Hand-over after the visit to the motion-parts brand

They sell motion parts online to builders of small machines and want a linear actuator: a stepper motor with a lead screw running right through it. The screw travels along its own axis, and the customer's machine guides it and keeps it from turning. Volume is 20,000 a year, at a middle price.

**Fit**
- NEMA 17 flange: four M3 threads on a 31 mm square, pilot 22 mm (+0/-0.05) and 2 mm high. Bracket screws reach up to 4.5 mm into the motor.
- Body 40 mm long, at most 42.3 mm square. The connector with its plug may stand out 12 mm on one side.
- Apart from the screw, nothing more than 5 mm ahead of the mounting face.
- At most 450 g without the lead, as some machines carry the motor along.

**Work**
- 230 N of thrust at a crawl, and speeds up to 50 mm/s.
- 13 kg along a level rail, or 6 kg lifted with the current on.
- At least 300 mm of usable travel, after 10 mm at each screw end for a coupling.
- Full steps of 0.025 mm or finer, backlash 0.15 mm or less.

**Supply**
- Customers' drivers give 24 V and 1.68 A a phase. Holding torque is 0.4 Nm at that current.
- The lead is at least 0.8 m long and fits a four-pin header at 2.54 mm.

**Surroundings**
- Dry indoor machines up to 40 °C, IP40.

Most returns of such goods are bent screws and torn leads. The customer must be able to change both without opening the motor, and the screw must be able to travel packed beside it.

The maker builds small motors. The volume pays for dies and moulds, but its moulding shop can't fill walls under 0.65 mm.

**Design reasoning**

## Thrust, speed and step choose the screw

From step to step, the motor carries 0.707 of its holding torque: 0.4 × 0.707 = 0.283 Nm. Bearing drag takes about 0.01 Nm, which leaves 0.273 Nm. I assume a friction of 0.12 for greased bronze on a rolled thread.

| Choice | Result | Verdict |
|---|---|---|
| 8 mm lead | 71% efficient, 2π × 0.71 × 0.273 / 0.008 = 152 N; step 0.04 mm | too weak and too coarse |
| 2 mm lead | about 360 N, but 1,500 rpm at 50 mm/s | winding needs about 53 V |
| **4 mm lead** | 58% efficient, 250 N; step 4/200 = 0.02 mm; 750 rpm | taken |
| 6 mm screw, 2 mm pitch | 3.5 mm core buckles at 115 N | fails at 230 N |
| **8 mm screw, 2 mm pitch** | 5.5 mm core buckles at π² × 193,000 × 44.9 / 350² = 700 N | taken |

The voltages assume about 4 mH a phase, still to be measured. At 750 rpm the winding needs 2π × 625 × 0.004 × 1.68 = 26 V, so thrust is already falling there. The buckling sum takes 350 mm between nut and coupling, with both ends free to tilt but held sideways by the machine.

The screw is Tr8x4 with two starts, 400 mm long. Without its collar, it moves 357 mm from one end flush with the motor to the other. Less 10 mm at each end, that leaves 337 mm.

## Hiding the nut inside a 40 mm motor

A nut bolted to the front of the rotor would be simple, but a 20 mm long one breaks the 5 mm limit ahead of the face. It goes inside a hollow shaft instead, under the rotor stacks.

The nut is 10.04 mm outside and is pressed into a 10 mm bore, up to a shoulder. The bearings are 6801, 12 x 21 x 5. A 10 mm bearing bore couldn't let the nut pass.

The nut has 8.8 pitches of full thread, each with π/4 × (8² − 6²) = 22 mm² of contact. At 250 N the pressure is 1.3 MPa, modest beside the 5 MPa or more that handbooks allow for slow, greased bronze.

## Torque from a thin air gap

The rotor has two stacks of 50 teeth, half a pitch apart, with an axially magnetised ring between them. The stator has eight poles of six teeth. Its teeth stand at 7° against the rotor's 7.2°, which cuts the detent torque. I estimate 0.44 Nm hot, still to be tested.

The air gap is only (26 − 25.85)/2 = 0.075 mm, so centring matters more than anything else in the body. The caps have corner lips that fit over the stator's round corners, 50.5 on 50.49 mm. The bearings have 0.01 mm of play in their seats. Together these let the rotor shift by 0.01 mm at nominal sizes. Tolerances and heat add to that, as aluminium caps grow more than the steel they hold; the air gap left when hot must still be worked out. Stator bore and corners are ground as a stack, and the rotor teeth are ground on the shaft.

Each pole has 42 turns of 0.4 mm wire. A phase has 1.54 ohm cold, so the copper loses 2 × 1.68² × 1.54 = 8.7 W, and about a third more when hot. This heat leaves through stack, caps and the customer's bracket.

## Taking thrust without loose bearings

At the rated load a bearing sees 230 N plus 20 N of preload. I allow 260 N for lasting loads, a quarter of its 1,040 N static rating; the 270 N at pull-out lasts only moments.

The rear bearing stands on a solid shoulder. A wave washer preloads the front one. With 42 sheets in the stator, an error of 0.01 mm a sheet shifts the bearing spacing by 0.42 mm. Measured shims would cope, but each motor would have to be gauged and fitted by hand. I use a threaded ring in the pilot, with 0.7 mm of travel inward and 0.5 mm outward. It is set until the washer has 0.02 mm left before it is flat; on the 0.5 mm pitch that is 14° of turn.

Four M3 x 32 tie screws clamp the body from the rear. They share the front cap's threads with the bracket screws and end 5.2 mm behind the face, 0.7 mm clear of a 4.5 mm screw. A thin stator stack can take 0.42 mm of that, so the tie screws must be ordered at most 0.28 mm over length.

## Pieces, materials and what each process asks

| Piece | Material | Process | What it asks or gives |
|---|---|---|---|
| Caps | aluminium A380 | die-cast, then turned | draft; 0.4 mm of stock on turned faces |
| Stator and rotor sheets | M400-50A, 0.5 mm | stamped | pegs hold each stack together |
| Insulators | PA6 | moulded | 0.66 mm liners, drafted evenly; only 0.01 mm over what the shop can fill, so the mould's tolerance must keep them above 0.65 mm |
| Shaft | stainless 303 | turned, ground | non-magnetic, so it doesn't short the magnet |
| Nut | phosphor bronze | turned | thread and outside cut in one chucking |
| Preload ring | 11SMnPb30 | turned | fine thread, two blind spanner notches |
| Board | FR4, 1 mm | etched, drilled | notches for the coil ends |
| Spacer, film | brass, PET | turned; die-cut | bearing stop; insulation in the rear cap |

Zinc would be cheaper to cast. But the caps weigh about 45 g in aluminium, and zinc, 2.5 times as dense, would add about 65 g and break the mass limit.

Bearings, magnet, lead screw, clamp collar, washer, shim, tie screws, hot-surface label and connectors are bought.

## A lead that can be torn off and replaced

The coil ends are soldered to a small board, which carries a six-way header at 2 mm, rated 2 A. Four ways are used. The board rests on a housing moulded onto the rear insulator, and two staked pegs take the plug's push and pull. A tab on the rear cap covers it from behind. The 0.94 m ribbon plugs in at both ends, and is folded and banded for shipping.

## Assembly and service

1. Stack and grind the stator, push in the insulators, wind the coils, then stake and solder the board.
2. Press the nut into the shaft. Add the first stack, magnet and second stack (turned over); grind the teeth, clean, then add the spacer and press on the bearings.
3. Stick the hot-surface label into its recess in the rear cap. Lay shim and washer in the front cap. Add stator, rotor and rear cap, and tighten the tie screws.
4. Set the preload ring and lock it. Magnetise the rotor in the closed motor, so that it can't attract chips or grab the stator earlier.
5. Wind in the greased screw and clamp on its collar.

The customer changes the screw by taking off the collar and winding it out, and the lead by unplugging it. Nothing inside is meant for service.

## Check against the brief

| Target | Verdict |
|---|---|
| NEMA 17 flange and pilot | met: pilot 21.98 mm |
| 40 mm long, 42.3 mm square | met: 40 and 42.2 mm |
| Plug within 12 mm | met: 10.4 mm |
| 5 mm ahead of the face | met: 3.2 mm, or 3.7 mm with the ring fully out |
| 450 g | met: about 430 g, with 14 g for the collar |
| 0.4 Nm at 1.68 A | to be tested |
| 230 N at a crawl | to be tested: 250 N by calculation, only about 8% spare |
| 50 mm/s | to be tested, with the thrust left there |
| 13 kg level, 6 kg lifted | to be tested, also at 50 mm/s: by calculation, half the low-speed thrust, 125 N, gives 13 kg 9.6 m/s² before rail friction, and 6 kg weighs 59 N |
| 300 mm of travel | met: 337 mm |
| Step of 0.025 mm | met: 0.02 mm |
| Backlash of 0.15 mm | to be tested: 0.08 mm in the thread plus 0.02 mm at the washer, at nominal sizes; the limits of thread classes 7e and 7H must be added, and closer ones set for the nut if the sum passes 0.15 mm |
| 24 V driver, four-pin header | met: 1.68 × 1.54 = 2.6 V a phase at standstill, and a four-way socket at 2.54 mm, but full current isn't reached at 50 mm/s |
| 0.8 m lead | met: 0.94 m |
| IP40, 40 °C | 40 °C not met yet: the connector gets hotter than its 85 °C and must be replaced, as under Heat below; IP40 to be tested: a 10.4 mm hole in the preload ring would leave (10.4 − 8)/2 = 1.2 mm round the screw and let a 1 mm wire in as far as the nut, so the hole is 8.8 mm, as wide as the shaft's rear bore, which leaves 8.8 − 8 = 0.8 mm even with the screw against its edge, and the spanner notches don't go right through; the wire's way in along the thread groove, rubbing of a leaning screw and the other gaps are still to be tested |
| Screw and lead changed from outside, screw packed beside the motor | met: the screw winds out toward its bent end, the lead unplugs; a screw bent on both sides of the motor must be cut first |
| Middle price | not costed: pieces, tools and grinding must be priced for 20,000 a year before release |

Trade-offs, some of them still open:
- **No self-locking.** The lead angle of 10.3° exceeds the friction angle of 7.1°, so a lifted load may sink when the current is off. A lifting axis needs a spring-applied brake on its guide that grips when the current fails; its size must be worked out from the 59 N load, and it adds to the price of the customer's machine.
- **Heat.** I expect the winding to warm by about 70 K on a metal bracket and 90 K in free air. That is hard on PA6 and needs an ageing test. In a 40 °C room it makes 110 and 130 °C: the class B wire has nothing to spare at 130 °C, and the JST PH connector is rated only to 85 °C. Class F wire and a connector for this heat, whose plug also stays within 12 mm, must replace them. Without a metal bracket, the driver should cut the current at standstill, so a lifted load needs a metal bracket. The caps get nearly as hot as the winding and can burn a hand, so the rear cap carries a hot-surface label, in a recess 0.2 mm deep that keeps the body 40 mm long, and the instructions ask for a place out of reach, and for cooling before the screw or lead is changed. The warming is still to be tested.
- **Thin webs.** The rear tie-screw holes leave about 0.6 mm to the winding room. The lips centre the caps, so these webs carry no shear.
- **No guide, and one end stop.** Side load on the screw isn't allowed. A bare screw could run forward out of the nut and drop its load, so a removable clamp collar on its free rear end, 18 mm across, meets the rear cap first. It is 9 mm long and fits in the 10 mm kept there for a coupling, so no travel is lost. The other way, only the customer's coupling stops the screw.

Brake and metal bracket belong to the customer's machine, so the instructions demand them for a lifted load. The brand must be asked whether its customers can be held to that; its answer isn't in yet. These instructions go into every box, and the motor isn't released without them.

design.py (build123d, millimetres) builds the pieces and their assembly, and ends with product, the parts list, where each made piece names the folder of its shop programs. Its other words: bodies: what moves as one, the first standing still; joins: how the copies of a body hold; joints: a tree, each at 0 in the pose drawn; flexible: thin and springy; couples: gears, screws, belts and cables; cables: drawn only; order: each copy with the way it comes from, and how far; show: about six seconds of the product at work; stands: false if it is held, hung or bolted down; mounted: what a wall, door or bench holds; set: formed after fitting; comes_out: pulls right out; part_of: the larger machine; in_place: wound, tied or threaded where it sits; yearly: how many are made in a year; spec: the ratings, loads, sizes and flows of such a product; lead: screwed in along its way; drives: what moves each axis; tools: tool points with their payload; tolerances: datums, sizes and fits that matter, by piece. Part 1 of 2:

FILE: design.py
"""Non-captive linear stepper actuator: 40 mm, 1.68 A, 0.4 Nm, Tr8x4 lead screw."""
from math import atan, cos, pi, radians, sin, sqrt, tan

from build123d import *


# Body. The motor's pieces are built along their own z, with the connector toward +x.
body_l = 40
front_l = 9
stack_l = 21
rear_y = front_l + stack_l
rear_l = body_l - rear_y
frame = 42
cap_w = 42.2
cap_corner_r = 2.5
axis_h = cap_w / 2
hole_pitch = 31  # NEMA 17 flange: four M3
pilot_d = 21.98  # NEMA 17 pilot: 22 +0/-0.05
pilot_h = 2
face_relief_d, face_relief = 28, 0.15
register_d = 50.5
corner_d = register_d - 0.01  # H6/h5, over the stator's round corners, on which the caps centre
lip_h = 2
lip_relief, lip_relief_l = 0.15, 0.6
lead_in = 0.3
notch_w = 18.6
tab_w, tab_x, tab_corner_r = 21, 28, 1
rear_edge_r = 0.8
mark_r, mark_y, mark_corner_r = 6, 12.9, 0.8  # hot-surface label, clear of the screw's collar
mark_t, mark_play, mark_sunk = 0.1, 0.2, 0.2  # sunk, so that the body keeps its length

# Inside of the caps
cap_floor = 2
room_a, room_corner_r = 19.6, 1.5  # apothem of the eight-sided room for the winding
hub_d, hub_gap = 25.2, 1  # the hub ends below the joint face
cast_r = 0.5
cap_draft, core_draft, notch_draft = 1, 3, 2
stock = 0.4  # on the faces that are turned
seat_d = 21.01  # H7 for the bearing
rear_relief_d, rear_relief = 17, 0.5
rear_hole_d = 13
tie_d, tie_pitch, tie_l = 3, 0.5, 32
tie_hole_d = 3.4
head_bore_d, head_bore_l = 6.6, 2.8
head_boss_d, head_boss_h = 9.2, 4.1

# Laminations
sheet = 0.5
stator_sheets = round(stack_l / sheet)
bore_d = 26
air_gap = 0.075
poles, pole_teeth, rotor_teeth = 8, 6, 50
tooth_pitch = 360 / rotor_teeth
pole_tooth_pitch = 7  # a little under the rotor's, which takes out most of the detent torque
tooth_w, tooth_h = 0.6, 0.5
pole_w = 4.4  # wider than its six teeth together, so that they saturate first
shoe_a, yoke_a = 14.5, 19.1  # from the axis to the back of a pole shoe, and to the yoke
mouth_w = 1.6  # between two shoes, and between two coils, for the winding needle
slot_r = 0.3
dimple_d, dimple_h = 1.5, 0.25
dimple_grip = 0.02
stator_dimple = (18.6, 11.6)
rotor_dimple_r = 9.5
rotor_d = bore_d - 2 * air_gap
rotor_bore_d, rotor_bore_band = 13.5, 0.05
magnet_d, magnet_bore, magnet_l = 24.5, 13.7, 2
rotor_sheets = round((stack_l - magnet_l) / 2 / sheet)

# Insulators, winding and board
mould_draft = 0.5
liner, liner_l, liner_play = 0.66, 10.3, 0.01
liner_taper = liner_l * tan(radians(mould_draft))
liner_inset = liner_play + liner  # at the stator's face
plate_t, flange_t = 0.8, 0.8
rim_a, rim_h, rim_corner_r = 19.2, 4.6, 1
post_r, post_d, post_h, corner_rib_w = 19.4, 1.2, 7.5, 1.4
coil_inset = liner_inset + liner_taper
coil_turns, copper_d = 42, 0.4  # seven rows of five to eight layers hold 45 without nesting
winding_d = 0.44  # over the enamel, at most
coil_in, coil_out = shoe_a + coil_inset, yoke_a - coil_inset
build_in, build_out = 2.5, 3.7  # the coil thickens toward the yoke, as the slot widens
coil_w, coil_l = pole_w + 2 * coil_inset, stack_l + 2 * plate_t
turn_l = 2 * (coil_w + coil_l) + pi * (build_in + build_out) / 2
phase_amps = 1.68
phase_ohms = round(0.0172 * poles / 2 * coil_turns * turn_l / 1000 / (pi * copper_d**2 / 4), 2)  # 1.54
film_t, film_a, film_hole_d, film_notch_d, film_tab_x = 0.25, 18.4, 27.2, 10.8, 26
board_t, board_w, board_x0, board_x1 = 1, 15, 17, 28
wing_w, wing_x = 17.6, 20.5
peg_x, peg_y = 19.6, 7.3
peg_d, peg_boss_d, peg_head_d = 1.6, 2.2, 2.6  # the two pegs take the plug's push and pull
peg_hole_d = peg_d + 0.2
pad_x, pad_pitch = 20, 2.8
wire_notch_w, wire_notch_l = 1, 1.2  # the coil ends are laid through these, onto the pads

# Connector: JST PH, six ways, in a housing on the rear insulator
housing_w, housing_wall, housing_floor, housing_x = 17.4, 1.55, 1.05, 29.5
skirt_t, skirt_x = 0.9, 21.3
rib_w, rib_h, rib_x = 1.2, 0.4, 21.3
ph_pitch, ph_ways, ph_pin, ph_hole_d = 2, 6, 0.5, 0.75
header_w, header_l, header_h, header_wall = 13.9, 6, 4.8, 0.7
header_back, header_ear = 0.25, 1.6
ph_pin_h, ph_pin_l = 2.3, 4.8
ph_tail = board_t + 0.4  # clipped after soldering
row_x = housing_x - header_l - header_back
header_play = 0.15
board_z = housing_floor + header_play + header_h
peg_head_h = post_h - board_z - board_t
plug_w, plug_l, plug_h, plug_flange = 13.8, 6.85, 4.5, 1.6
plug_x = row_x + 1.4
ph_contact = (5.7, 1.5, 2)
ph_used = (1, 3, 4, 6)  # black A+, red B+, green A-, blue B-

# Rotor, bearings and preload
bearing_bore, bearing_d, bearing_w, bearing_edge = 12, 21, 5, 0.3  # 6801ZZ, C0 1040 N: it bears 260 N of thrust for good
inner_ring_d, ball_circle_d, ball_d = 14.9, 16.5, 2.4
collar_d, collar_l = 14.6, 1.5  # stops the front bearing on one side and the rotor stacks on the other
spacer_bore, spacer_l = 12.05, 1.2
pack_room = 0.6  # behind stacks and magnet, so that the spacer always rests on the shaft
shoulder_y = rear_y + pack_room
front_bearing_y = front_l - collar_l - bearing_w
rear_bearing_y = shoulder_y + spacer_l
shaft_y, shaft_l = -1, 40
journal_d = bearing_bore + 0.01
front_journal_y, rear_journal_y = front_bearing_y - 0.5, rear_bearing_y + bearing_w + 0.5
shaft_end_d = 11.9
shaft_seat_d = rotor_bore_d + 0.07  # h6, over a straight knurl, on which the stacks are pressed
flat_a, flat_place = 6.1, 0.02  # size on size in the stacks
undercut, undercut_w = 0.15, 1
seat_lead_d, seat_lead_l = 13.2, 0.5
shaft_mouth_d, shaft_bore, shaft_tail_d = 10.1, 10, 8.8  # ahead of the nut, round it and behind it
nut_d, nut_l = shaft_bore + 0.04, 20  # h6, pressed into the shaft's H7 bore
nut_y = front_l + (stack_l - nut_l) / 2
nut_lead, nut_lead_l = 0.15, 0.5
shim_d, shim_bore, shim_t = 20.8, 17, 0.3
wave_d, wave_bore, wave_t, wave_free, wave_gap = 20.6, 17.4, 0.3, 0.75, 0.32  # 20 N, and 0.02 from flat
shim_y = front_bearing_y - wave_gap - shim_t
ring_in, ring_out = 0.7, 0.5  # the ring's travel, for the scatter of stator, caps, shaft and bearings
ring_thread_d, ring_pitch = 20, 0.5
ring_relief_d, ring_relief_w = 19.2, 1
ring_room_d, ring_wall = 13, 1.3
front_seat_z = shim_y - ring_out
rear_seat_z = body_l - rear_bearing_y - bearing_w  # the rear bearing stands on a solid shoulder

ring_d, ring_head, ring_hole_d = 21.8, 0.5, shaft_tail_d  # too narrow for a 1 mm wire beside the screw
ring_y = -pilot_h - ring_in - ring_head
ring_l = shim_y - ring_y
spanner_w, spanner_r, spanner_angle = 2, 5.4, 30
spanner_depth = 0.6  # blind, for the same reason

# Lead screw and nut: Tr8x4 (P2) to ISO 2904, two starts, right hand
screw_d, screw_core, screw_l, screw_y = 8, 5.5, 400, -139
screw_chamfer = 1.3  # to below the core, so that no feather of thread is left
pitch, starts, flank = 2, 2, 15
lead = pitch * starts
pitch_d = screw_d - pitch / 2
screw_pitch_d, nut_pitch_d = 6.85, 7.15  # classes 7e and 7H: 0.08 of end play, which heat doesn't change
nut_minor, nut_major, nut_chamfer = 6, 8.5, 1.2
nut_phase = (screw_y - nut_y + pitch / 2) % pitch
stop_d, stop_bore, stop_l, stop_slit = 18, screw_d - 0.02, 9, 1  # clamp collar, within the 10 mm kept for a coupling
stop_y = screw_y + screw_l - stop_l
stroke = (body_l - stop_y, ring_y - screw_y)  # until the collar meets the rear cap, or the front end is flush with the ring

# Thrust. From step to step the motor carries 0.707 of its holding torque, less the bearings' drag.
holding_torque, drag_torque = 0.4, 0.01  # Nm; iron and winding give 0.46 cold and 0.44 hot
friction = 0.12  # greased bronze on a rolled thread
lead_angle = atan(lead / (pi * pitch_d))
efficiency = tan(lead_angle) / tan(lead_angle + atan(friction / cos(radians(flank))))  # 58%
pull_out = round(2 * pi * efficiency * (holding_torque / sqrt(2) - drag_torque) * 1000 / lead, -1)  # 250 N
thrust = 230

# Lead: four-core ribbon, folded double and wound into a hank
wire_d = 1.4
hank_at, hank_angle, hank_l, hank_turns = (110, 99.2), -6.5, 38, 3
eye_r = 4.3
far_pitch, waist_pitch, near_pitch = 2, 1.8, 2.4  # from layer to layer
band_w, band_t = 5, 1.2
hank_z = band_t + 0.05 + len(ph_used) * wire_d / 2
motor_run = [(59, 42, 16), (71.5, 47, 12.5), (82.2, 54, 9.8), (89.5, 65, 6.3)]  # the ribbon's middle, from the motor to the hank
socket_run = [(86, 72, hank_z), (79.8, 58.5, 4.2), (73.4, 45.2, 4.6)]  # and from the hank to the driver socket
hank_exits = ([(-12.4, -10), (-15.3, -19)], [(-14.3, -9.5), (-17.5, -18)])
socket_at, socket_angle = (61.2, 20.2), 64
socket_l, socket_pitch, socket_ways = 14, 2.54, 4
socket_contact = (12, 1.8, 1.8)

tie_holes = [(x * hole_pitch / 2, y * hole_pitch / 2) for x in (-1, 1) for y in (-1, 1)]
stator_dimples = [(x * a, y * b) for a, b in (stator_dimple, stator_dimple[::-1]) for x in (-1, 1) for y in (-1, 1)]
half_pole = 180 / poles
pad_ys = [(k - 1.5) * pad_pitch for k in range(len(ph_used))]


def polar(r, angle):
    return r * cos(radians(angle)), r * sin(radians(angle))


def slope(angle):
    return tan(radians(angle))


def way_y(way):
    """Across the connector, pin 1 lowest."""
    return ((ph_ways + 1) / 2 - way) * ph_pitch


rotor_dimples = [polar(rotor_dimple_r, 45 + 90 * k) for k in range(4)]
board_side = [(board_x0, wing_w / 2), (wing_x, wing_w / 2), (skirt_x - 0.1, board_w / 2), (board_x1, board_w / 2)]
board_corners = [(x, -y) for x, y in board_side] + board_side[::-1]
wire_posts = [polar(post_r, (2 * k + 1) * half_pole) for k in range(1, poles - 1)]
board_pegs = [(peg_x, -peg_y), (peg_x, peg_y)]


def turned(points, mode=Mode.ADD):
    """Revolves an outline of (diameter, z) about z."""
    with BuildSketch(Plane.XZ, mode=Mode.PRIVATE) as outline:
        Polygon(*[(d / 2, z) for d, z in points], align=None)
    return revolve(Plane.XZ * outline.sketch_local, Axis.Z, mode=mode)


def octagon(apothem, corner_r=0):
    with BuildSketch(mode=Mode.PRIVATE) as s:
        RegularPolygon(apothem, poles, major_radius=False, rotation=half_pole)
        if corner_r:
            fillet(s.vertices(), corner_r)
    return s.sketch


def ring(outer, inner, length):
    with BuildPart() as p:
        with BuildSketch():
            Circle(outer / 2)
            Circle(inner / 2, mode=Mode.SUBTRACT)
        extrude(amount=length)
    return p.part


# ---------------------------------------------------------------- caps
def cap_outline(length, z):
    """A cap's outside at height z: widest at the die's parting, drafted both ways."""
    less = abs(length + stock - z) * slope(cap_draft)
    with BuildSketch(Plane.XY.offset(z), mode=Mode.PRIVATE) as s:
        RectangleRounded(cap_w - 2 * less, cap_w - 2 * less, cap_corner_r - less)
    return s.sketch


def cap_block(length, bottom):
    """A cap's solid outside, up to the parting."""
    with BuildPart() as p:
        extrude(cap_outline(length, length + stock), amount=bottom - length - stock, taper=cap_draft)
    return p.part


def cap_shell(length, bottom, bosses=()):
    """What both castings share: walls, floor, bearing hub and the four centring lips. bosses: where the floor rises round a screw head."""
    parting, hub_z = length + stock, length - hub_gap
    with BuildPart() as room:
        extrude(Pos(Z=parting) * octagon(room_a, room_corner_r), amount=cap_floor - parting, taper=core_draft)
        hub_foot_d = hub_d + 2 * (hub_z - cap_floor) * slope(core_draft)
        turned([(0, cap_floor), (hub_foot_d, cap_floor), (hub_d, hub_z), (0, hub_z)], Mode.SUBTRACT)
        for x, y in bosses:
            with BuildSketch(Plane.XY.offset(head_boss_h)):
                with Locations((x, y)):
                    Circle(head_boss_d / 2)
            extrude(amount=-head_boss_h, taper=-core_draft, mode=Mode.SUBTRACT)
        fillet(room.edges().group_by(Axis.Z)[0], cast_r)
    with BuildPart() as lips:
        extrude(cap_outline(length, parting), amount=lip_h, taper=cap_draft)
        lip_d = register_d - 2 * stock
        turned([(0, parting), (lip_d - 2 * lip_h * slope(core_draft), parting), (lip_d, parting + lip_h), (0, parting + lip_h)], Mode.SUBTRACT)
    with BuildPart() as p:
        add(cap_block(length, bottom))
        add(lips.part)
        add(room.part, mode=Mode.SUBTRACT)
    return p.part


def cored(d, top, bottom):
    """Outline points of a cored bore that is d wide at its top."""
    return [(d, top), (d - 2 * (top - bottom) * slope(core_draft), bottom)]


def register_cut(length):
    """Joint face, centring lips with their relief and lead-in, and the lips' ends."""
    top, relief_d = length + lip_h, register_d + 2 * lip_relief
    return [(0, length), (relief_d, length), (relief_d, length + lip_relief_l / 2), (register_d, length + lip_relief_l), (register_d, top - lead_in),
            (register_d + 2 * lead_in, top), (2 * cap_w, top), (2 * cap_w, top + 1), (0, top + 1)]


def seat_cut(length, floor):
    hub_z = length - hub_gap
    return [(seat_d, floor), (seat_d, hub_z - lead_in), (seat_d + 2 * lead_in, hub_z), (0, hub_z)]


def front_boss():
    """The pilot as cast, with its stock and a round root."""
    tip_d, root_d = pilot_d + 2 * stock, pilot_d + 2 * (stock + pilot_h * slope(core_draft))
    with BuildPart() as p:
        turned([(0, 0), (face_relief_d, 0), (face_relief_d, -stock), (root_d, -stock), (tip_d, -pilot_h - stock), (0, -pilot_h - stock)])
        fillet(p.edges().filter_by(GeomType.CIRCLE).group_by(Axis.Z)[1].sort_by(SortBy.RADIUS)[0], cast_r)
    return p.part


def front_cap_casting():
    hub_z = front_l - hub_gap
    with BuildPart() as p:
        add(cap_shell(front_l, -stock))
        add(front_boss())
        turned([(0, hub_z), *cored(seat_d - 2 * stock, hub_z, front_seat_z + stock),
                *cored(ring_thread_d - ring_pitch - 2 * stock, front_seat_z + stock, -pilot_h - stock), (0, -pilot_h - stock)], Mode.SUBTRACT)
    return p.part


def make_front_cap():
    with BuildPart() as p:
        add(front_cap_casting())
        turned(register_cut(front_l), Mode.SUBTRACT)
        # Bearing seat, and M20 x 0.5 for the preload ring
        turned([(0, -pilot_h), (ring_thread_d, -pilot_h), (ring_thread_d, front_seat_z), *seat_cut(front_l, front_seat_z)], Mode.SUBTRACT)
        # NEMA 17 face and pilot
        turned([(0, -pilot_h), (pilot_d - 2 * lead_in, -pilot_h), (pilot_d, lead_in - pilot_h), (pilot_d, face_relief), (face_relief_d, 0),
                (2 * cap_w, 0), (2 * cap_w, -pilot_h - 1), (0, -pilot_h - 1)], Mode.SUBTRACT)
        # M3 through: mounting screws from the front, tie screws from the rear
        with Locations(Plane.YX):
            with Locations(*tie_holes):
                CounterSinkHole(tie_d / 2, tie_d / 2 + lead_in, front_l, 90)
    return p.part


def rear_tab(top):
    """The shelf that guards the connector's board."""
    with BuildPart() as p:
        with BuildSketch():
            with Locations((tab_x / 2, 0)):
                RectangleRounded(tab_x, tab_w, tab_corner_r)
        extrude(amount=top, taper=-notch_draft)
    return p.part


def rear_blended(piece):
    """Rounds the rim of the rear face and its tab."""
    with BuildPart() as p:
        add(piece)
        fillet(p.faces().sort_by(Axis.Z)[0].outer_wire().edges(), rear_edge_r)
    return p.part


def mark_outline(r):
    """The warning triangle, point up."""
    with BuildSketch(mode=Mode.PRIVATE) as s:
        Polygon(*[polar(r, a) for a in (90, 210, 330)], align=None)
        fillet(s.vertices(), mark_corner_r)
    return s.sketch


def head_bores():
    with BuildPart() as p:
        with Locations(*tie_holes):
            Cone(head_bore_d / 2 + head_bore_l * slope(core_draft), head_bore_d / 2, head_bore_l, align=(Align.CENTER, Align.CENTER, Align.MIN))
        fillet(p.edges().group_by(Axis.Z)[-1], cast_r)
    return p.part


def rear_cap_casting():
    hub_z, parting, relief_z = rear_l - hub_gap, rear_l + stock, rear_seat_z - rear_relief
    with BuildPart() as p:
        add(rear_blended(cap_shell(rear_l, 0, tie_holes) + rear_tab(cap_floor)))
        with BuildSketch(Plane.YZ.offset(hub_d / 2 + 2)):
            with Locations((0, parting)):
                Trapezoid(notch_w, parting - cap_floor, 90 - notch_draft, rotation=180, align=(Align.CENTER, Align.MIN))
        extrude(amount=tab_x, mode=Mode.SUBTRACT)
        # Rear face: opening for the screw and sunk tie screws
        turned([(0, hub_z), *cored(seat_d - 2 * stock, hub_z, rear_seat_z + stock), *cored(rear_relief_d, rear_seat_z + stock, relief_z),
                *cored(rear_hole_d, relief_z, 0), (0, 0)], Mode.SUBTRACT)
        add(head_bores(), mode=Mode.SUBTRACT)
        # Recess for the hot-surface label
        with BuildSketch():
            with Locations((0, mark_y)):
                add(mark_outline(mark_r + 2 * mark_play))
        extrude(amount=mark_sunk, taper=core_draft, mode=Mode.SUBTRACT)
    return p.part


def make_rear_cap():
    with BuildPart() as p:
        add(rear_cap_casting())
        turned(register_cut(rear_l), Mode.SUBTRACT)
        turned([(0, rear_seat_z), *seat_cut(rear_l, rear_seat_z)], Mode.SUBTRACT)
        with Locations(*[(x, y, rear_l) for x, y in tie_holes]):
            Hole(tie_hole_d / 2, rear_l)
    return p.part


def make_preload_ring():
    point_d = ring_thread_d - 1.4 * ring_pitch
    with BuildPart() as p:
        turned([(ring_hole_d, 0), (ring_d - 0.4, 0), (ring_d, 0.2), (ring_d, ring_head), (ring_relief_d, ring_head),
                (ring_relief_d, ring_head + ring_relief_w), (ring_thread_d, ring_head + ring_relief_w),
                (ring_thread_d, ring_l - 0.7 * ring_pitch), (point_d, ring_l), (ring_room_d + 2 * lead_in, ring_l),
                (ring_room_d, ring_l - lead_in), (ring_room_d, ring_wall), (ring_hole_d, ring_wall)])
        with BuildSketch():
            SlotCenterToCenter(2 * spanner_r, spanner_w)
        extrude(amount=spanner_depth, mode=Mode.SUBTRACT)
    return p.part


# ---------------------------------------------------------------- laminations
def slot_points(inset=0, opening=mouth_w):
    """One winding slot, about the x axis, with its mouth: inset is taken off the iron's faces."""
    shoe, side, yoke = shoe_a + inset, pole_w / 2 + inset, yoke_a - inset
    mouth = shoe * slope(half_pole) - opening / 2 / cos(radians(half_pole))
    half = [Vector(u, v).rotate(Axis.Z, -half_pole) for u, v in ((shoe, mouth), (shoe, side), (yoke, side))]
    half = [(q.X, q.Y) for q in half]
    return [*half, (yoke / cos(radians(half_pole)), 0), *[(x, -y) for x, y in half[::-1]]]


def stator_grooves():
    """Angles of the gaps between the teeth of all poles."""
    return [2 * half_pole * k + (j - pole_teeth / 2 + 1) * pole_tooth_pitch for k in range(poles) for j in range(pole_teeth - 1)]


def groove_w(d, angle):
    return d / 2 * radians(angle) - tooth_w


def slot_sketch(points):
    """An outline in a slot, with all corners round but those at the mouth."""
    with BuildSketch(mode=Mode.PRIVATE) as s:
        Polygon(*points, align=None)
        fillet([v for v in s.vertices() if abs(v.Y) > mouth_w or v.X > yoke_a], slot_r)
    return s.sketch


def stator_slot():
    return slot_sketch(slot_points())


def stator_outside(d=corner_d):
    with BuildSketch(mode=Mode.PRIVATE) as s:
        Rectangle(frame, frame)
        Circle(d / 2, mode=Mode.INTERSECT)
    return s.sketch


def stator_bore(d=bore_d):
    """The bore with its 48 teeth and the mouths of the slots."""
    with BuildSketch(mode=Mode.PRIVATE) as s:
        Circle(d / 2)
        with Locations(*[Rot(Z=a) for a in stator_grooves()]):
            Rectangle(bore_d / 2 + tooth_h, groove_w(bore_d, pole_tooth_pitch), align=(Align.MIN, Align.CENTER))
        with PolarLocations(0, poles, half_pole):
            Rectangle(yoke_a - 1, mouth_w, align=(Align.MIN, Align.CENTER))
    return s.sketch


def rotor_outside(d=rotor_d):
    """50 teeth, a quarter pitch off the flat: a stack that is turned over stands half a pitch on."""
    with BuildSketch(mode=Mode.PRIVATE) as s:
        Circle(d / 2)
        with PolarLocations(rotor_d / 2 - tooth_h, rotor_teeth, 90 + tooth_pitch / 4):
            Rectangle(2 * tooth_h, groove_w(rotor_d, tooth_pitch), align=(Align.MIN, Align.CENTER), mode=Mode.SUBTRACT)
    return s.sketch


def rotor_bore():
    with BuildSketch(mode=Mode.PRIVATE) as s:
        Circle(rotor_bore_d / 2)
        with Locations((0, flat_a)):
            Rectangle(rotor_bore_d, 1, align=(Align.CENTER, Align.MIN), mode=Mode.SUBTRACT)
    return s.sketch


def lamination(face, dimples, last):
    """Each sheet's half-sheared pegs grip in the next; the last one of a stack is pierced instead."""
    with BuildPart() as p:
        extrude(face, amount=sheet, dir=(0, 0, 1))
        with BuildSketch():
            with Locations(*dimples):
                Circle(dimple_d / 2)
        extrude(amount=sheet if last else dimple_h, mode=Mode.SUBTRACT)
        if not last:
            with BuildSketch(Plane.XY.offset(sheet)):
                with Locations(*dimples):
                    Circle((dimple_d + dimple_grip) / 2)
            extrude(amount=dimple_h)
    return p.part


def stator_face():
    with BuildSketch(mode=Mode.PRIVATE) as s:
        add(stator_outside())
        with PolarLocations(0, poles, half_pole):
            add(stator_slot(), mode=Mode.SUBTRACT)
        add(stator_bore(), mode=Mode.SUBTRACT)
        with Locations(*tie_holes):
            Circle(tie_hole_d / 2, mode=Mode.SUBTRACT)
    return s.sketch


def make_stator_lamination():
    return lamination(stator_face(), stator_dimples, last=False)


def make_stator_end_lamination():
    return lamination(stator_face(), stator_dimples, last=True)


def make_rotor_lamination():
    return lamination(rotor_outside() - rotor_bore(), rotor_dimples, last=False)


def make_rotor_end_lamination():
    return lamination(rotor_outside() - rotor_bore(), rotor_dimples, last=True)


# ---------------------------------------------------------------- insulators, winding, board
def corner_rib(w=corner_rib_w):
    """Runs along the far corner of a slot: it leads the melt into the liner and carries a post."""
    with BuildSketch(mode=Mode.PRIVATE) as s:
        with Locations((post_r + corner_rib_w / 2, 0)):
            SlotCenterToCenter(corner_rib_w, w)
        Circle(yoke_a + 1.2, mode=Mode.INTERSECT)
    return s.sketch


def liner_mouth(w=mouth_w + 2 * liner_taper):
    with BuildSketch(mode=Mode.PRIVATE) as s:
        with Locations((bore_d / 2, 0)):
            Rectangle(coil_out - bore_d / 2, w, align=(Align.MIN, Align.CENTER))
    return s.sketch


def room_outline(less=0):
    """What a liner leaves of its slot, where the draft has taken less off each side."""
    with BuildSketch(mode=Mode.PRIVATE) as s:
        add(slot_sketch(slot_points(liner_inset + less, mouth_w / 2)))
        add(liner_mouth(mouth_w + 2 * (liner_taper - less)))
        add(corner_rib(corner_rib_w + 2 * less), mode=Mode.SUBTRACT)
    return s.sketch


def into_slot(outline):
    """Narrows from the stator's face down to the end of a liner."""
    with BuildPart() as p:
        for depth, less in ((0, 0), (liner_l, liner_taper)):
            with BuildSketch(Plane.XY.offset(-depth)):
                add(outline(less))
        loft(ruled=True)
    return p.part


def slot_liner():
    """The sleeve that lines one slot, open at the slot's mouth. Both faces lean the same way, so that its wall stays even."""
    with BuildPart() as p:
        add(into_slot(lambda less: slot_sketch(slot_points(liner_play + less, mouth_w / 2))))
        add(into_slot(room_outline), mode=Mode.SUBTRACT)
    return p.part


def make_front_insulator():
    flange_a = shoe_a + liner_inset
    with BuildPart() as p:
        # End plate over the poles
        with BuildSketch():
            add(octagon(rim_a, rim_corner_r))
            add(octagon(flange_a - flange_t), mode=Mode.SUBTRACT)
            with PolarLocations(0, poles, half_pole):
                add(room_outline(), mode=Mode.SUBTRACT)
        extrude(amount=plate_t)
        # Flanges and rim, between which the coils are wound; the flanges reach from mouth to mouth
        with BuildSketch(Plane.XY.offset(plate_t)):
            add(octagon(flange_a))
            add(octagon(flange_a - flange_t), mode=Mode.SUBTRACT)
            with PolarLocations(0, poles, half_pole):
                add(liner_mouth(), mode=Mode.SUBTRACT)
            add(octagon(rim_a, rim_corner_r) - octagon(yoke_a - liner_inset))
        extrude(amount=rim_h - plate_t, taper=mould_draft)
        with BuildSketch(Plane.XY.offset(plate_t)):
            with PolarLocations(0, poles, half_pole):
                add(corner_rib())
        extrude(amount=rim_h - plate_t, taper=mould_draft)
        with PolarLocations(0, poles, half_pole):
            add(slot_liner())
    return p.part


def rear_insulator_moulding():
    with BuildPart() as p:
        add(make_front_insulator())
        # Posts lead the wire from coil to coil
        with BuildSketch(Plane.XY.offset(rim_h)):
            with Locations(*wire_posts):
                Circle(post_d / 2)
        extrude(amount=post_h - rim_h, taper=mould_draft)
        # Two bosses carry the board, on pegs that are long enough to give the heads
        with BuildSketch():
            with Locations(*board_pegs):
                Circle(peg_boss_d / 2)
        extrude(amount=board_z, taper=mould_draft)
        with BuildSketch(Plane.XY.offset(board_z)):
            with Locations(*board_pegs):
                Circle(peg_d / 2)
        extrude(amount=board_t + peg_head_h * (peg_head_d / peg_d) ** 2)
        # Connector housing: a floor and two walls, on which the board rests
        with BuildSketch():
            with Locations((yoke_a, 0)):
                Rectangle(housing_x - yoke_a, housing_w - housing_wall, align=(Align.MIN, Align.CENTER))
        extrude(amount=housing_floor, taper=mould_draft)
        with BuildSketch():
            with Locations(*[(0, side * (housing_w - housing_wall) / 2) for side in (-1, 1)]):
                Rectangle(housing_x, housing_wall, align=(Align.MIN, Align.CENTER))
            add(octagon(yoke_a - liner / 2), mode=Mode.SUBTRACT)
        extrude(amount=board_z, taper=mould_draft)
        # A rib along each edge of the housing's front, beside the stator
        with BuildSketch():
            with Locations(*[(rib_x, side * (housing_w - rib_w) / 2) for side in (-1, 1)]):
                Rectangle(housing_x - rib_x, rib_w, align=(Align.MIN, Align.CENTER))
        extrude(amount=-rib_h)
        # Skirts beside the board close the housing up to the cap's tab
        with BuildSketch(Plane.XY.offset(board_z)):
            with Locations(*[(skirt_x, side * (housing_w - skirt_t - 0.2) / 2) for side in (-1, 1)]):
                Rectangle(housing_x - skirt_x - 0.1, skirt_t, align=(Align.MIN, Align.CENTER))
        extrude(amount=post_h - board_z, taper=mould_draft)
    return p.part


def make_rear_insulator():
    """As it stands in the motor, with the board's two pegs heat-staked."""
    with BuildPart() as p:
        add(rear_insulator_moulding())
        with BuildSketch(Plane.XY.offset(board_z + board_t)) as heads:
            with Locations(*board_pegs):
                Circle(peg_head_d / 2)
        extrude(heads.sketch, amount=post_h, mode=Mode.SUBTRACT)
        extrude(heads.sketch, amount=peg_head_h)
    return p.part


def make_coil():
    """The wound wire as one body, round a pole that points along x; the single turns are left out."""
    with BuildPart() as p:
        for x, build in ((coil_in, build_in), (coil_out, build_out)):
            with BuildSketch(Plane.YZ.offset(x)):
                RectangleRounded(coil_w + 2 * build, coil_l + 2 * build, build)
        loft(ruled=True)
        with BuildSketch(Plane.YZ):
            Rectangle(coil_w, coil_l)
        extrude(amount=yoke_a, mode=Mode.SUBTRACT)
        chamfer(p.edges().group_by(Axis.X)[0] + p.edges().group_by(Axis.X)[-1], winding_d / 2)
    return p.part


def film_outline():
    with BuildSketch(mode=Mode.PRIVATE) as s:
        add(octagon(film_a))
        Rectangle(film_tab_x, 2 * film_a * slope(half_pole), align=(Align.MIN, Align.CENTER))
        with Locations(*tie_holes):
            Circle(film_notch_d / 2, mode=Mode.SUBTRACT)
        fillet(s.vertices(), 1)
    return s.sketch


def make_film():
    with BuildPart() as p:
        with BuildSketch():
            add(film_outline())
            Circle(film_hole_d / 2, mode=Mode.SUBTRACT)
        extrude(amount=film_t)
    return p.part


def make_board():
    """The header stands on top; the board is fitted with that side toward the stator."""
    with BuildPart() as p:
        with BuildSketch():
            Polygon(*board_corners, align=None)
            with Locations(*board_pegs):
                Circle(peg_hole_d / 2, mode=Mode.SUBTRACT)
            with Locations(*[(board_x0, y) for y in pad_ys]):
                SlotOverall(2 * wire_notch_l, wire_notch_w, mode=Mode.SUBTRACT)
            with Locations((row_x, 0)):
                with GridLocations(0, ph_pitch, 1, ph_ways):
                    Circle(ph_hole_d / 2, mode=Mode.SUBTRACT)
        extrude(amount=board_t)
    return p.part


# ---------------------------------------------------------------- rotor and screw
def make_shaft():
    """Sizes along it are those of the motor: z = 0 lies in the mounting face."""
    end, collar_y, nut_end = shaft_y + shaft_l, front_l - collar_l, nut_y + nut_l
    journal_neck, seat_neck = journal_d - 2 * undercut, shaft_seat_d - 2 * undercut
    front_end = [(shaft_end_d - 2 * lead_in, shaft_y), (shaft_end_d, shaft_y + lead_in), (shaft_end_d, front_journal_y - lead_in),
                 (journal_d, front_journal_y), (journal_d, collar_y - undercut_w), (journal_neck, collar_y - undercut_w), (journal_neck, collar_y)]
    seat = [(collar_d, collar_y), (collar_d, front_l), (seat_neck, front_l), (seat_neck, front_l + undercut_w), (shaft_seat_d, front_l + undercut_w),
            (shaft_seat_d, shoulder_y - seat_lead_l), (seat_lead_d, shoulder_y)]
    rear_end = [(journal_neck, shoulder_y), (journal_neck, shoulder_y + undercut_w), (journal_d, shoulder_y + undercut_w), (journal_d, rear_journal_y),
                (shaft_end_d, rear_journal_y + lead_in), (shaft_end_d, end - lead_in), (shaft_end_d - 2 * lead_in, end)]
    # The nut slips through the mouth, clear of the front journal, and is pressed up to a shoulder
    bore = [(shaft_tail_d + 2 * lead_in, end), (shaft_tail_d, end - lead_in), (shaft_tail_d, nut_end), (shaft_bore, nut_end), (shaft_bore, nut_y),
            (shaft_mouth_d, nut_y - lead_in), (shaft_mouth_d, shaft_y + lead_in), (shaft_mouth_d + 2 * lead_in, shaft_y)]
    with BuildPart() as p:
        turned(front_end + seat + rear_end + bore)
        # The flat keys the stacks, about half a tooth apart
        with Locations((0, flat_a, front_l)):
            Box(shaft_seat_d, 1, shoulder_y - front_l, align=(Align.CENTER, Align.MIN, Align.MIN), mode=Mode.SUBTRACT)
    return p.part


def thread_groove(open_d, root_d, middle_d, phase):
    """One turn of a trapezoidal groove that is half a pitch wide on middle_d, from z = phase on the x axis."""
    way = 1 if open_d > root_d else -1
    half = lambda d: pitch / 4 + way * (d - middle_d) / 2 * slope(flank)
    with BuildPart(mode=Mode.PRIVATE) as p:
        with BuildLine() as path:
            Helix(lead, lead, pitch_d / 2, center=(0, 0, phase))
        with BuildSketch(Plane.XZ):
            Polygon(*[(d / 2, phase + side * half(d)) for d, side in ((open_d, -1), (root_d, -1), (root_d, 1), (open_d, 1))], align=None)
        sweep(path=path.line, is_frenet=True)
    return p.part


def make_nut():
    """A bronze sleeve, which grows with heat as the screw and the shaft do."""
    groove = thread_groove(nut_minor - 0.4, nut_major, nut_pitch_d, nut_phase)
    mouth_d, end_d = nut_minor + 2 * nut_chamfer, nut_d - 2 * nut_lead
    with BuildPart() as p:
        turned([(mouth_d, 0), (end_d, 0), (nut_d, nut_lead_l), (nut_d, nut_l - nut_lead_l), (end_d, nut_l), (mouth_d, nut_l),
                (nut_minor, nut_l - nut_chamfer), (nut_minor, nut_chamfer)])
        with Locations(*[(0, 0, k * pitch) for k in range(-starts - 1, round(nut_l / pitch) + 1)]):
            add(groove, mode=Mode.SUBTRACT)
    return p.part


def make_spacer():
    return ring(collar_d, spacer_bore, spacer_l)


# ---------------------------------------------------------------- bought parts
def make_lead_screw():
    """Rolled stock, bought cut to length and chamfered."""
    groove = thread_groove(screw_d + 0.4, screw_core, screw_pitch_d, 0)
    with BuildPart() as p:
        Cylinder(screw_d / 2, screw_l, align=(Align.CENTER, Align.CENTER, Align.MIN), rotation=(0, 0, 90))
        chamfer(p.edges().filter_by(GeomType.CIRCLE), screw_chamfer)
        with Locations(*[(0, 0, k * pitch) for k in range(-starts - 1, round(screw_l / pitch) + 1)]):
            add(groove, mode=Mode.SUBTRACT)
    return p.part


def make_clamp_collar():
    """Slit on one side; its clamp screw is drawn with it."""
    with BuildPart() as p:
        add(ring(stop_d, stop_bore, stop_l))
        with Locations((0, 0, stop_l / 2)):
            Box(stop_d, stop_slit, stop_l, align=LOW_X, mode=Mode.SUBTRACT)
        with Locations(((stop_d + stop_bore) / 4, 0, stop_l / 2)):
            Cylinder(1.5, 2 * stop_slit, rotation=(90, 0, 0))
    return p.part


def make_hot_mark():
    """The label's print is left out."""
    with BuildPart() as p:
        with BuildSketch():
            add(mark_outline(mark_r))
        extrude(amount=mark_t)
    return p.part


def make_magnet():
    return ring(magnet_d, magnet_bore, magnet_l)


def make_inner_ring():
    with BuildPart() as p:
        add(ring(inner_ring_d, bearing_bore, bearing_w))
        with Locations((0, 0, bearing_w / 2)):
            Torus(ball_circle_d / 2, ball_d / 2 + 0.01, mode=Mode.SUBTRACT)
    return p.part


def make_outer_ring():
    """With its shields; the balls are drawn as one ring."""
    shield_d, land_d, sunk = inner_ring_d + 0.4, bearing_d - 2, 0.3
    with BuildPart() as p:
        turned([(land_d, 0), (bearing_d, 0), (bearing_d, bearing_w), (land_d, bearing_w), (land_d, bearing_w - sunk),
                (shield_d, bearing_w - sunk), (shield_d, sunk), (land_d, sunk)])
        fillet(p.edges().filter_by(GeomType.CIRCLE).group_by(SortBy.RADIUS)[-1], bearing_edge)
        with Locations((0, 0, bearing_w / 2)):
            Torus(ball_circle_d / 2, ball_d / 2)
    return p.part


def make_shim():
    return ring(shim_d, shim_bore, shim_t)


def make_wave_washer():
    """Three waves, drawn at their free height; they are squeezed into the gap."""
    steps, height = 36, (wave_free - wave_t) / 2
    with BuildPart() as p:
        for first in (0, steps // 2):
            for k in range(first, first + steps // 2 + 1):
                angle = 360 * k / steps
                with BuildSketch(Plane.XZ.rotated((0, 0, angle))):
                    with Locations(((wave_d + wave_bore) / 4, height * cos(radians(3 * angle)))):
                        Rectangle((wave_d - wave_bore) / 2, wave_t)
            loft()
    return p.part


def make_tie_screw():
    """ISO 7045 M3."""
    with BuildPart() as p:
        with BuildSketch(Plane.XZ):
            with BuildLine():
                Polyline((2.8, 1.1), (2.8, 0), (tie_d / 2, 0), (tie_d / 2, 0.35 - tie_l), (tie_d / 2 - 0.35, -tie_l), (0, -tie_l), (0, 2.4), (1.2, 2.4))
                RadiusArc((1.2, 2.4), (2.8, 1.1), 2.5)
            make_face()
        revolve(axis=Axis.Z)
        with BuildSketch(Plane.XY.offset(2.4)):
            Rectangle(3.2, 0.8)
            Rectangle(0.8, 3.2)
        extrude(amount=-1.6, taper=8, mode=Mode.SUBTRACT)
    return p.part


LOW_X = (Align.MIN, Align.CENTER, Align.CENTER)


def make_header():
    """JST S6B-PH-K: the origin lies in the row of pins, on the board's top."""
    with BuildPart() as p:
        with Locations((header_back, 0, header_h / 2)):
            Box(header_l, header_w, header_h, align=LOW_X)
        with Locations(*[(header_back - header_ear, side * (header_w - header_wall) / 2, header_h / 2) for side in (-1, 1)]):
            Box(header_ear, header_wall, header_h, align=LOW_X)
        with Locations((plug_x - row_x, 0, header_h / 2)):
            Box(header_l, header_w - 2 * header_wall, header_h - 2 * header_wall, align=LOW_X, mode=Mode.SUBTRACT)
        # Window for the plug's key
        with Locations((plug_x - row_x + 1, 0, header_h)):
            Box(header_l, 4 * ph_pitch + 1, 2 * header_wall, align=LOW_X, mode=Mode.SUBTRACT)
        with Locations((0, 0, ph_pin_h)):
            with GridLocations(0, ph_pitch, 1, ph_ways):
                Box(header_l, ph_pin, ph_pin, align=LOW_X, mode=Mode.SUBTRACT)
    return p.part


def make_header_pin():
    with BuildPart() as p:
        with BuildSketch(Plane.XZ):
            h = ph_pin / 2
            Polygon((-h, -ph_tail), (h, -ph_tail), (h, ph_pin_h - h), (ph_pin_l, ph_pin_h - h), (ph_pin_l, ph_pin_h + h), (-h, ph_pin_h + h), align=None)
        extrude(amount=ph_pin / 2, both=True)
    return p.part


def make_motor_plug():
    """JST PHR-6: the origin lies in its nose, level with the pins."""
    nose_w, nose_h, mid = header_w - 2 * header_wall - 0.1, header_h - 2 * header_wall - 0.1, header_h / 2 - ph_pin_h
    with BuildPart() as p:
        with Locations((0, 0, mid)):
            Box(plug_l, nose_w, nose_h, align=LOW_X)
        with Locations((plug_l - plug_flange, 0, mid)):
            Box(plug_flange, plug_w, plug_h, align=LOW_X)
        with Locations(*[(1.5, side * (2 * ph_pitch + 0.1), mid + plug_h / 2 - header_wall / 2) for side in (-1, 1)]):
            Box(plug_l - 1.5, 0.6, header_wall, align=LOW_X)
        with GridLocations(0, ph_pitch, 1, ph_ways):
            Box(plug_l, 0.8, 0.8, align=LOW_X, mode=Mode.SUBTRACT)
            with Locations((0.5, 0, 0)):
                Box(plug_l, *ph_contact[1:], align=LOW_X, mode=Mode.SUBTRACT)
    return p.part


def crimp_contact(size, pin, pin_l):
    """A box that grips the pin, and a barrel crimped on the wire."""
    with BuildPart() as p:
        Box(*size, align=LOW_X)
        Box(pin_l, pin, pin, align=LOW_X, mode=Mode.SUBTRACT)
        with BuildSketch(Plane.YZ.offset(size[0])):
            Circle(wire_d / 2)
        extrude(amount=pin_l + 0.4 - size[0], mode=Mode.SUBTRACT)
    return p.part


def make_plug_contact():
    return crimp_contact(ph_contact, ph_pin - 0.02, 3.2)


def make_socket_contact():
    return crimp_contact(socket_contact, 0.62, 7)


def make_driver_socket():
    """Four ways for 0.64 mm square pins at 2.54 mm, standing on its edge: the origin lies in the middle of its mouth."""
    with BuildPart() as p:
        Box(socket_l, socket_pitch, socket_ways * socket_pitch, align=LOW_X)
        with Locations(*[(0, 0, (k - (socket_ways - 1) / 2) * socket_pitch) for k in range(socket_ways)]):
            Box(socket_l, 1, 1, align=LOW_X, mode=Mode.SUBTRACT)
            with Locations((0.8, 0, 0)):
                Box(socket_l, *socket_contact[1:], align=LOW_X, mode=Mode.SUBTRACT)
            # Windows of the contacts' latches
            with Locations((4, socket_pitch / 2, 0)):
                Box(2, 1, 1.4, align=LOW_X, mode=Mode.SUBTRACT)
    return p.part


def make_band():
    """Wound twice round the hank's waist; the two turns are drawn as one."""
    w, h = 4 * hank_turns * waist_pitch + 0.6, len(ph_used) * wire_d + 0.1
    with BuildPart() as p:
        with BuildSketch(Plane.XZ):
            RectangleRounded(w + 2 * band_t, h + 2 * band_t, 0.7 + band_t)
            RectangleRounded(w, h, 0.7, mode=Mode.SUBTRACT)
        extrude(amount=band_w / 2, both=True)
    return p.part


# ---------------------------------------------------------------- places
motor = Pos(0, 0, axis_h) * Rot(-90, 0, 0)
over_x, over_y = Rot(180, 0, 0), Rot(0, 180, 0)


def at(y):
    """On the axis, y behind the mounting face."""
    return motor * Pos(Z=y)


board_top = at(rear_y + board_z) * over_x
hank = Pos(*hank_at) * Rot(Z=hank_angle)
socket = Pos(*socket_at, socket_ways * socket_pitch / 2) * Rot(Z=socket_angle)
plug_contacts = [board_top * Pos(plug_x + 0.5, -way_y(way), ph_pin_h) for way in ph_used]
socket_order = (0, 2, 1, 3)  # of the plug's wires, from the floor up: black, green, red, blue
socket_contacts = [socket * Pos(0.8, 0, (socket_order[k] - (socket_ways - 1) / 2) * socket_pitch) for k in range(socket_ways)]


def point(place, *xyz):
    return (place * Pos(*xyz)).position


def through(points):
    """A cable's way, each point with the heading between its neighbours."""
    points = [Vector(q) for q in points]
    way = []
    for k, q in enumerate(points):
        heading = sum(((b - a).normalized() for a, b in ((points[max(k - 1, 0)], q), (q, points[min(k + 1, len(points) - 1)])) if a != b), Vector())
        way.append(["frame", [round(v, 2) for v in q], [round(v, 3) for v in heading.normalized()]])
    return way


def hank_strand(outer):
    """One half of the folded ribbon in the hank's plan, from the fold outward."""
    points = []
    for turn in range(hank_turns):
        layer = 2 * turn + outer
        waist = (layer + 0.5) * waist_pitch
        far_r, near_r = eye_r + layer * far_pitch, eye_r + (layer + 1) * near_pitch
        points += [(waist, -2), (waist, 2)]
        points += [Vector(0, hank_l / 2) + Vector(polar(far_r, a)) for a in range(0, 181, 45)]
        points += [(-waist, 2), (-waist, -2)]
        if turn < hank_turns - 1:
            points += [Vector(wire_d / 2, -hank_l / 2) + Vector(polar(near_r, a)) for a in range(180, 361, 45)]
    return [Vector(q) for q in points + hank_exits[outer]]


def lead_wire(k):
    """Wire k of the plug, to its contact in the driver socket."""
    rise = (socket_order[k] - (socket_ways - 1) / 2) * wire_d
    start, end = plug_contacts[k], socket_contacts[k]
    fold = [Vector(wire_d / 2, -hank_l / 2) + Vector(polar(eye_r, a)) for a in range(180, 361, 45)]
    wound = [point(hank, q.X, q.Y, hank_z + rise) for q in hank_strand(0)[::-1] + fold + hank_strand(1)]
    # The ribbon is split near both ends; at the motor red and green pass each other
    aside = (0, 1.2, -1.2, 0)[k]
    fan = (45, 37.5 + aside, (point(start, 0, 0, 0).Z + motor_run[0][2] + 1.1 * rise) / 2 + 1)
    return [point(start, ph_contact[0] - 1.5, 0, 0), point(start, ph_contact[0] + 2, 0, 0), fan,
            *[(x, y + aside / 3 * (j == 0), z + 1.1 * rise) for j, (x, y, z) in enumerate(motor_run)], *wound,
            *[(x, y, z + rise * (1 + 0.2 * j)) for j, (x, y, z) in enumerate(socket_run)],
            point(end, socket_l + 1, 0, 0), point(end, socket_contact[0] - 3, 0, 0)]


def coil_end(pole, side):
    """Where the wire leaves the top of a coil."""
    return point(at(rear_y) * Rot(Z=2 * half_pole * pole), (coil_in + coil_out) / 2, side * 2, plate_t + (build_in + build_out) / 2)


def coil_link(pole):
    """From a coil to the next but one, round the outside of two posts; it passes the board's boss on the inside."""
    z, aside = rim_h + 0.3 + 0.45 * (pole % 2), (post_d + winding_d) / 2 + 0.05
    first, last = at(rear_y) * Rot(Z=2 * half_pole * pole), at(rear_y) * Rot(Z=2 * half_pole * (pole + 2))
    posts = [point(first, *polar(post_r + aside, a), z) for a in (half_pole, 3 * half_pole)]
    past_boss = [(17.4, 4.4), (17.9, peg_y), polar(rim_a - 0.6, 2 * half_pole - 7)]
    leave = [point(first, coil_out + 0.1, 4.4, z), posts[0]] if pole else [point(first, *q, z) for q in past_boss]
    along = [leave[-1] + (posts[1] - leave[-1]) * t for t in (0.12, 0.88)]
    return [coil_end(pole, 1), *leave, *along, posts[1], point(last, coil_out + 0.1, -4.4, z), coil_end(pole + 2, -1)]


def coil_tail(pole, side, pad, via):
    """From the end of a phase, over the coils, through its notch in the staked board and down on its pad."""
    y, top = pad_ys[pad], board_z + board_t + winding_d / 2
    way = [*via, (board_x0 - 0.3, y, board_z - 0.4), (board_x0 + wire_notch_l - 0.2, y, top - 0.1), (pad_x - 1, y, top + 0.05), (pad_x + 0.5, y, top)]
    return [coil_end(pole, side), *[point(at(rear_y), *q) for q in way]]

coil_tails = [
    coil_tail(0, -1, 3, [(16.3, -0.5, 4.5), (16.1, 2.8, 4.6)]),
    coil_tail(1, -1, 2, [(14.2, 8.6, 4.5), (15.3, 5.4, 5), (15.5, 2.6, 5.1)]),
    coil_tail(6, 1, 1, [(5, -16.4, 4.7), (11, -11.4, 5.1), (15, -6.6, 5.2), (15.5, -2.8, 5.1)]),
    coil_tail(7, 1, 0, [(14.7, -8.6, 4.5), (16.1, -5.6, 4.7)]),
]


if __name__ == "__main__":
    stator_lamination, rotor_lamination, rotor_end_lamination = make_stator_lamination(), make_rotor_lamination(), make_rotor_end_lamination()
    coil, inner_ring, outer_ring, tie_screw = make_coil(), make_inner_ring(), make_outer_ring(), make_tie_screw()
    header_pin, plug_contact, socket_contact_piece = make_header_pin(), make_plug_contact(), make_socket_contact()
    rotor_stacks = (at(front_l), at(rear_y) * over_y)
    bearings = (at(front_bearing_y), at(rear_bearing_y))
    assembly = Compound(children=[
        at(0) * make_front_cap(),  # Front cap-1
        at(body_l) * over_x * make_rear_cap(),  # Rear cap-1
        *[at(front_l + k * sheet) * stator_lamination for k in range(stator_sheets - 1)],  # Stator lamination
        at(rear_y - sheet) * make_stator_end_lamination(),  # Stator end lamination-1
        at(front_l) * over_x * make_front_insulator(),  # Front insulator-1
        at(rear_y) * make_rear_insulator(),  # Rear insulator-1
        *[at(front_l + stack_l / 2) * Rot(Z=2 * half_pole * k) * coil for k in range(poles)],  # Coil
        board_top * Pos(Z=-board_t) * make_board(),  # Board-1
        board_top * Pos(row_x, 0) * make_header(),  # Header-1
        *[board_top * Pos(row_x, -way_y(way + 1)) * header_pin for way in range(ph_ways)],  # Header pin
        at(body_l - cap_floor - film_t) * make_film(),  # Film-1
        at(body_l) * over_x * Pos(0, mark_y, mark_sunk - mark_t) * make_hot_mark(),  # Hot mark-1
        *[at(body_l - head_bore_l) * Pos(x, y) * tie_screw for x, y in tie_holes],  # Tie screw
        at(ring_y) * Rot(Z=spanner_angle) * make_preload_ring(),  # Preload ring-1
        at(shim_y) * make_shim(),  # Shim-1
        at(front_bearing_y - wave_gap / 2) * make_wave_washer(),  # Wave washer-1
        *[place * outer_ring for place in bearings],  # Bearing outer ring
        *[place * inner_ring for place in bearings],  # Bearing inner ring
        at(0) * make_shaft(),  # Shaft-1
        at(nut_y) * make_nut(),  # Nut-1
        *[stack * Pos(Z=k * sheet) * rotor_lamination for stack in rotor_stacks for k in range(rotor_sheets - 1)],  # Rotor lamination
        *[stack * Pos(Z=(rotor_sheets - 1) * sheet) * rotor_end_lamination for stack in rotor_stacks],  # Rotor end lamination
        at(front_l + rotor_sheets * sheet) * make_magnet(),  # Magnet-1
        at(shoulder_y) * make_spacer(),  # Spacer-1
        at(screw_y) * make_lead_screw(),  # Lead screw-1
        at(stop_y) * make_clamp_collar(),  # Clamp collar-1
        board_top * Pos(plug_x, 0, ph_pin_h) * make_motor_plug(),  # Motor plug-1
        *[place * plug_contact for place in plug_contacts],  # Plug contact
        socket * make_driver_socket(),  # Driver socket-1
        *[place * socket_contact_piece for place in socket_contacts],  # Socket contact
        hank * Pos(Z=hank_z) * make_band(),  # Band-1
    ])


def copies(name, count, first=1):
    return [f"{name}-{k}" for k in range(first, first + count)]


def stacked(sheets, way):
    return [{"put": [sheets[0]]}, *[{"put": [name], "from": way, "travel": 2} for name in sheets[1:]]]


FRONT, REAR, SIDE = [0, -1, 0], [0, 1, 0], [1, 0, 0]
stator_stack = [*copies("Stator lamination", stator_sheets - 1), "Stator end lamination-1"]
front_stack = [*copies("Rotor lamination", rotor_sheets - 1), "Rotor end lamination-1"]
rear_stack = [*copies("Rotor lamination", rotor_sheets - 1, rotor_sheets), "Rotor end lamination-2"]
header_name = "JST S6B-PH-K header, 6 ways, 2 A"
plug_name = "JST PHR-6 plug with four SPH-002T crimp contacts, 2 A"
socket_name = "socket 2.54 mm, 4 ways, with crimp contacts, 3 A"
on_axis = [0, front_l, axis_h]

product = {
    "name": "Non-captive linear stepper actuator, Tr8x4",
    "yearly": 20000,
    "part_of": "linear axis of a machine",
    "stands": False,
    "mounted": ["Front cap-1"],
    "pieces": {
        "Front cap": {"folder": "front_cap", "material": "aluminium A380", "finish": "aluminium",
                      "threads": [{"male": False, "d": ring_thread_d, "pitch": ring_pitch, "from": [0, 0, -pilot_h], "to": [0, 0, front_seat_z]}]},
        "Rear cap": {"folder": "rear_cap", "material": "aluminium A380", "finish": "black paint"},
        # Grinding and painting are done on the whole stack, so only the sheets' outer edges are black; listed sheet by sheet
        "Stator lamination": {"folder": "stator_lamination", "material": "electrical steel M400-50A", "finish": "black paint"},
        "Stator end lamination": {"folder": "stator_end_lamination", "material": "electrical steel M400-50A", "finish": "black paint"},
        "Front insulator": {"folder": "front_insulator", "material": "PA6", "finish": "white plastic"},
        "Rear insulator": {"folder": "rear_insulator", "material": "PA6", "finish": "white plastic", "set": True},
        "Coil": {"bought": f"enamelled copper wire {copper_d} mm, class B, {coil_turns} turns", "material": "copper", "finish": "copper", "grams": 3.2},
        "Board": {"folder": "board", "material": "FR4", "finish": "green"},
        "Header": {"bought": header_name, "material": "PA6", "finish": "white plastic", "grams": 0.25},  # JST's housings are PA66
        "Header pin": {"bought": header_name, "material": "brass C260", "finish": "tin", "grams": 0.02},
        "Film": {"folder": "film", "material": "PET", "finish": "clear"},  # self-adhesive
        "Hot mark": {"bought": "self-adhesive hot-surface label, ISO 7010 W017, 10 mm triangle, for 150 °C", "material": "PET", "finish": "#f5c400 plastic", "grams": 0.01},
        "Tie screw": {"bought": f"ISO7045 M{tie_d}x{tie_l}"},
        "Preload ring": {"folder": "preload_ring", "material": "free-cutting steel 11SMnPb30", "finish": "blackened steel",
                         "threads": [{"male": True, "d": ring_thread_d, "pitch": ring_pitch, "from": [0, 0, ring_head + ring_relief_w], "to": [0, 0, ring_l]}]},
        "Shim": {"bought": f"bearing shim {shim_bore} x {shim_d} x {shim_t}", "material": "spring steel", "finish": "steel", "grams": 0.26},
        "Wave washer": {"bought": f"wave spring washer {wave_bore} x {wave_d} x {wave_t} for a {bearing_d} mm bearing", "material": "spring steel", "finish": "blackened steel", "grams": 0.23, "flexible": True},
        "Bearing outer ring": {"bought": "BEARING 6801"},
        "Bearing inner ring": {"bought": "BEARING 6801"},
        "Shaft": {"folder": "shaft", "material": "stainless steel 303", "finish": "stainless steel"},
        "Nut": {"folder": "nut", "material": "phosphor bronze", "finish": "bronze"},
        "Rotor lamination": {"folder": "rotor_lamination", "material": "electrical steel M400-50A", "finish": "steel"},
        "Rotor end lamination": {"folder": "rotor_end_lamination", "material": "electrical steel M400-50A", "finish": "steel"},
        "Magnet": {"bought": f"ring magnet NdFeB N42SH {magnet_d} x {magnet_bore} x {magnet_l}, magnetised along its axis", "material": "NdFeB", "finish": "nickel", "grams": 4.9},
        "Spacer": {"folder": "spacer", "material": "brass C360", "finish": "brass"},
        "Lead screw": {"bought": f"rolled trapezoidal lead screw Tr{screw_d}x{lead} (P{pitch}) 7e, right hand, {screw_l} long, greased",
                       "material": "stainless steel 304", "finish": "stainless steel", "grams": 115},
        "Clamp collar": {"bought": f"clamp collar {screw_d} x {stop_d} x {stop_l}, slit on one side, with its screw",
                         "material": "free-cutting steel 11SMnPb30", "finish": "blackened steel", "grams": 14},
        "Motor plug": {"bought": plug_name, "material": "PA6", "finish": "white plastic", "grams": 0.2},
        "Plug contact": {"bought": plug_name, "material": "phosphor bronze", "finish": "tin", "grams": 0.04},
        "Driver socket": {"bought": socket_name, "material": "PBT-GF30", "finish": "black plastic", "grams": 0.25},
        "Socket contact": {"bought": socket_name, "material": "phosphor bronze", "finish": "tin", "grams": 0.08},
        "Band": {"bought": "rubber band, 5 mm wide", "material": "rubber NR", "finish": "#b39a68 rubber", "grams": 0.3},
    },
    "bodies": {
        "frame": ["Front cap-1"],
        "rotor": ["Shaft-1", "Nut-1", *front_stack, *rear_stack, "Magnet-1", "Spacer-1", *copies("Bearing inner ring", 2)],
        "screw": ["Lead screw-1", "Clamp collar-1"],
    },
    "joins": [
        *[[a, b, "press"] for stack in (stator_stack, front_stack, rear_stack) for a, b in zip(stack, stack[1:])],  # the pegs only hold a stack until it is clamped or pressed on
        *[[name, "Shaft-1", "press"] for name in front_stack[round(undercut_w / sheet):] + rear_stack],  # all but the sheets over the undercut
        *[["Magnet-1", name, "glue"] for name in copies("Rotor end lamination", 2)],  # it is magnetised later, in the closed motor
        ["Nut-1", "Shaft-1", "press"],
        *[[name, "Shaft-1", "press"] for name in copies("Bearing inner ring", 2)],
        ["Rear insulator-1", "Board-1", "stake"],
        ["Film-1", "Rear cap-1", "glue"],
        ["Hot mark-1", "Rear cap-1", "glue"],
        ["Clamp collar-1", "Lead screw-1", "press"],  # clamped by its own screw, and taken off to change the lead screw
        ["Preload ring-1", "Front cap-1", "glue"],  # thread locker, once the end play is set
        *[[name, "Front cap-1", "glue"] for name in copies("Tie screw", 4)],  # thread locker
        *[[name, "Board-1", "solder"] for name in copies("Header pin", ph_ways)],
        *[[f"Plug contact-{k + 1}", f"Header pin-{way}", "press"] for k, way in enumerate(ph_used)],  # sprung contacts that unplug by hand
    ],
    # The press fits of nut and rotor stacks
    "tolerances": {
        "Nut": {"features": [{"at": [nut_d / 2, 0, nut_l / 2], "size": "h6", "ra": 0.8}]},
        "Shaft": {"features": [{"at": [shaft_bore / 2, 0, nut_y + nut_l / 2], "size": "H7", "ra": 0.8},
                               {"at": [shaft_seat_d / 2, 0, front_l + stack_l / 2], "size": "h6"},
                               {"at": [0, flat_a, front_l + stack_l / 2], "place": flat_place}]},
        **{name: {"features": [{"at": [0, -rotor_bore_d / 2, sheet / 2], "size": [0, rotor_bore_band]}]} for name in ("Rotor lamination", "Rotor end lamination")},
    },
    "joints": [
        {"name": "rotor", "type": "hinge", "on": "frame", "moves": "rotor", "at": on_axis, "axis": REAR},
        # The screw slides only while the host's guide keeps it from turning; that guide is not part of the actuator
        {"name": "stroke", "type": "slide", "on": "frame", "moves": "screw", "at": on_axis, "axis": REAR, "range": list(stroke), "comes_out": True},  # to the rear, while nothing is coupled to its front end
    ],
    # It is the rotor that drives the screw; the pair is listed the other way round, so that the stroke is the axis
    "couples": [{"follows": "rotor", "drive": "stroke", "ratio": -360 / lead, "starts": starts, "between": ["Nut-1", "Lead screw-1"]}],
    # The rated thrust holds at a crawl and falls toward 750 rpm, which is 50 mm/s. The payload takes half the pull-out thrust, the margin of an open loop.
    "drives": [{"joint": "stroke", "by": ["Coil-1", "Magnet-1"], "rated": thrust, "peak": pull_out, "speed": 50, "brake": False}],
    "tools": [{"on": "Lead screw-1", "at": [0, screw_y, axis_h], "payload_kg": 13}],  # pushed along the host's level guide, which bears its weight; 6 kg when lifted
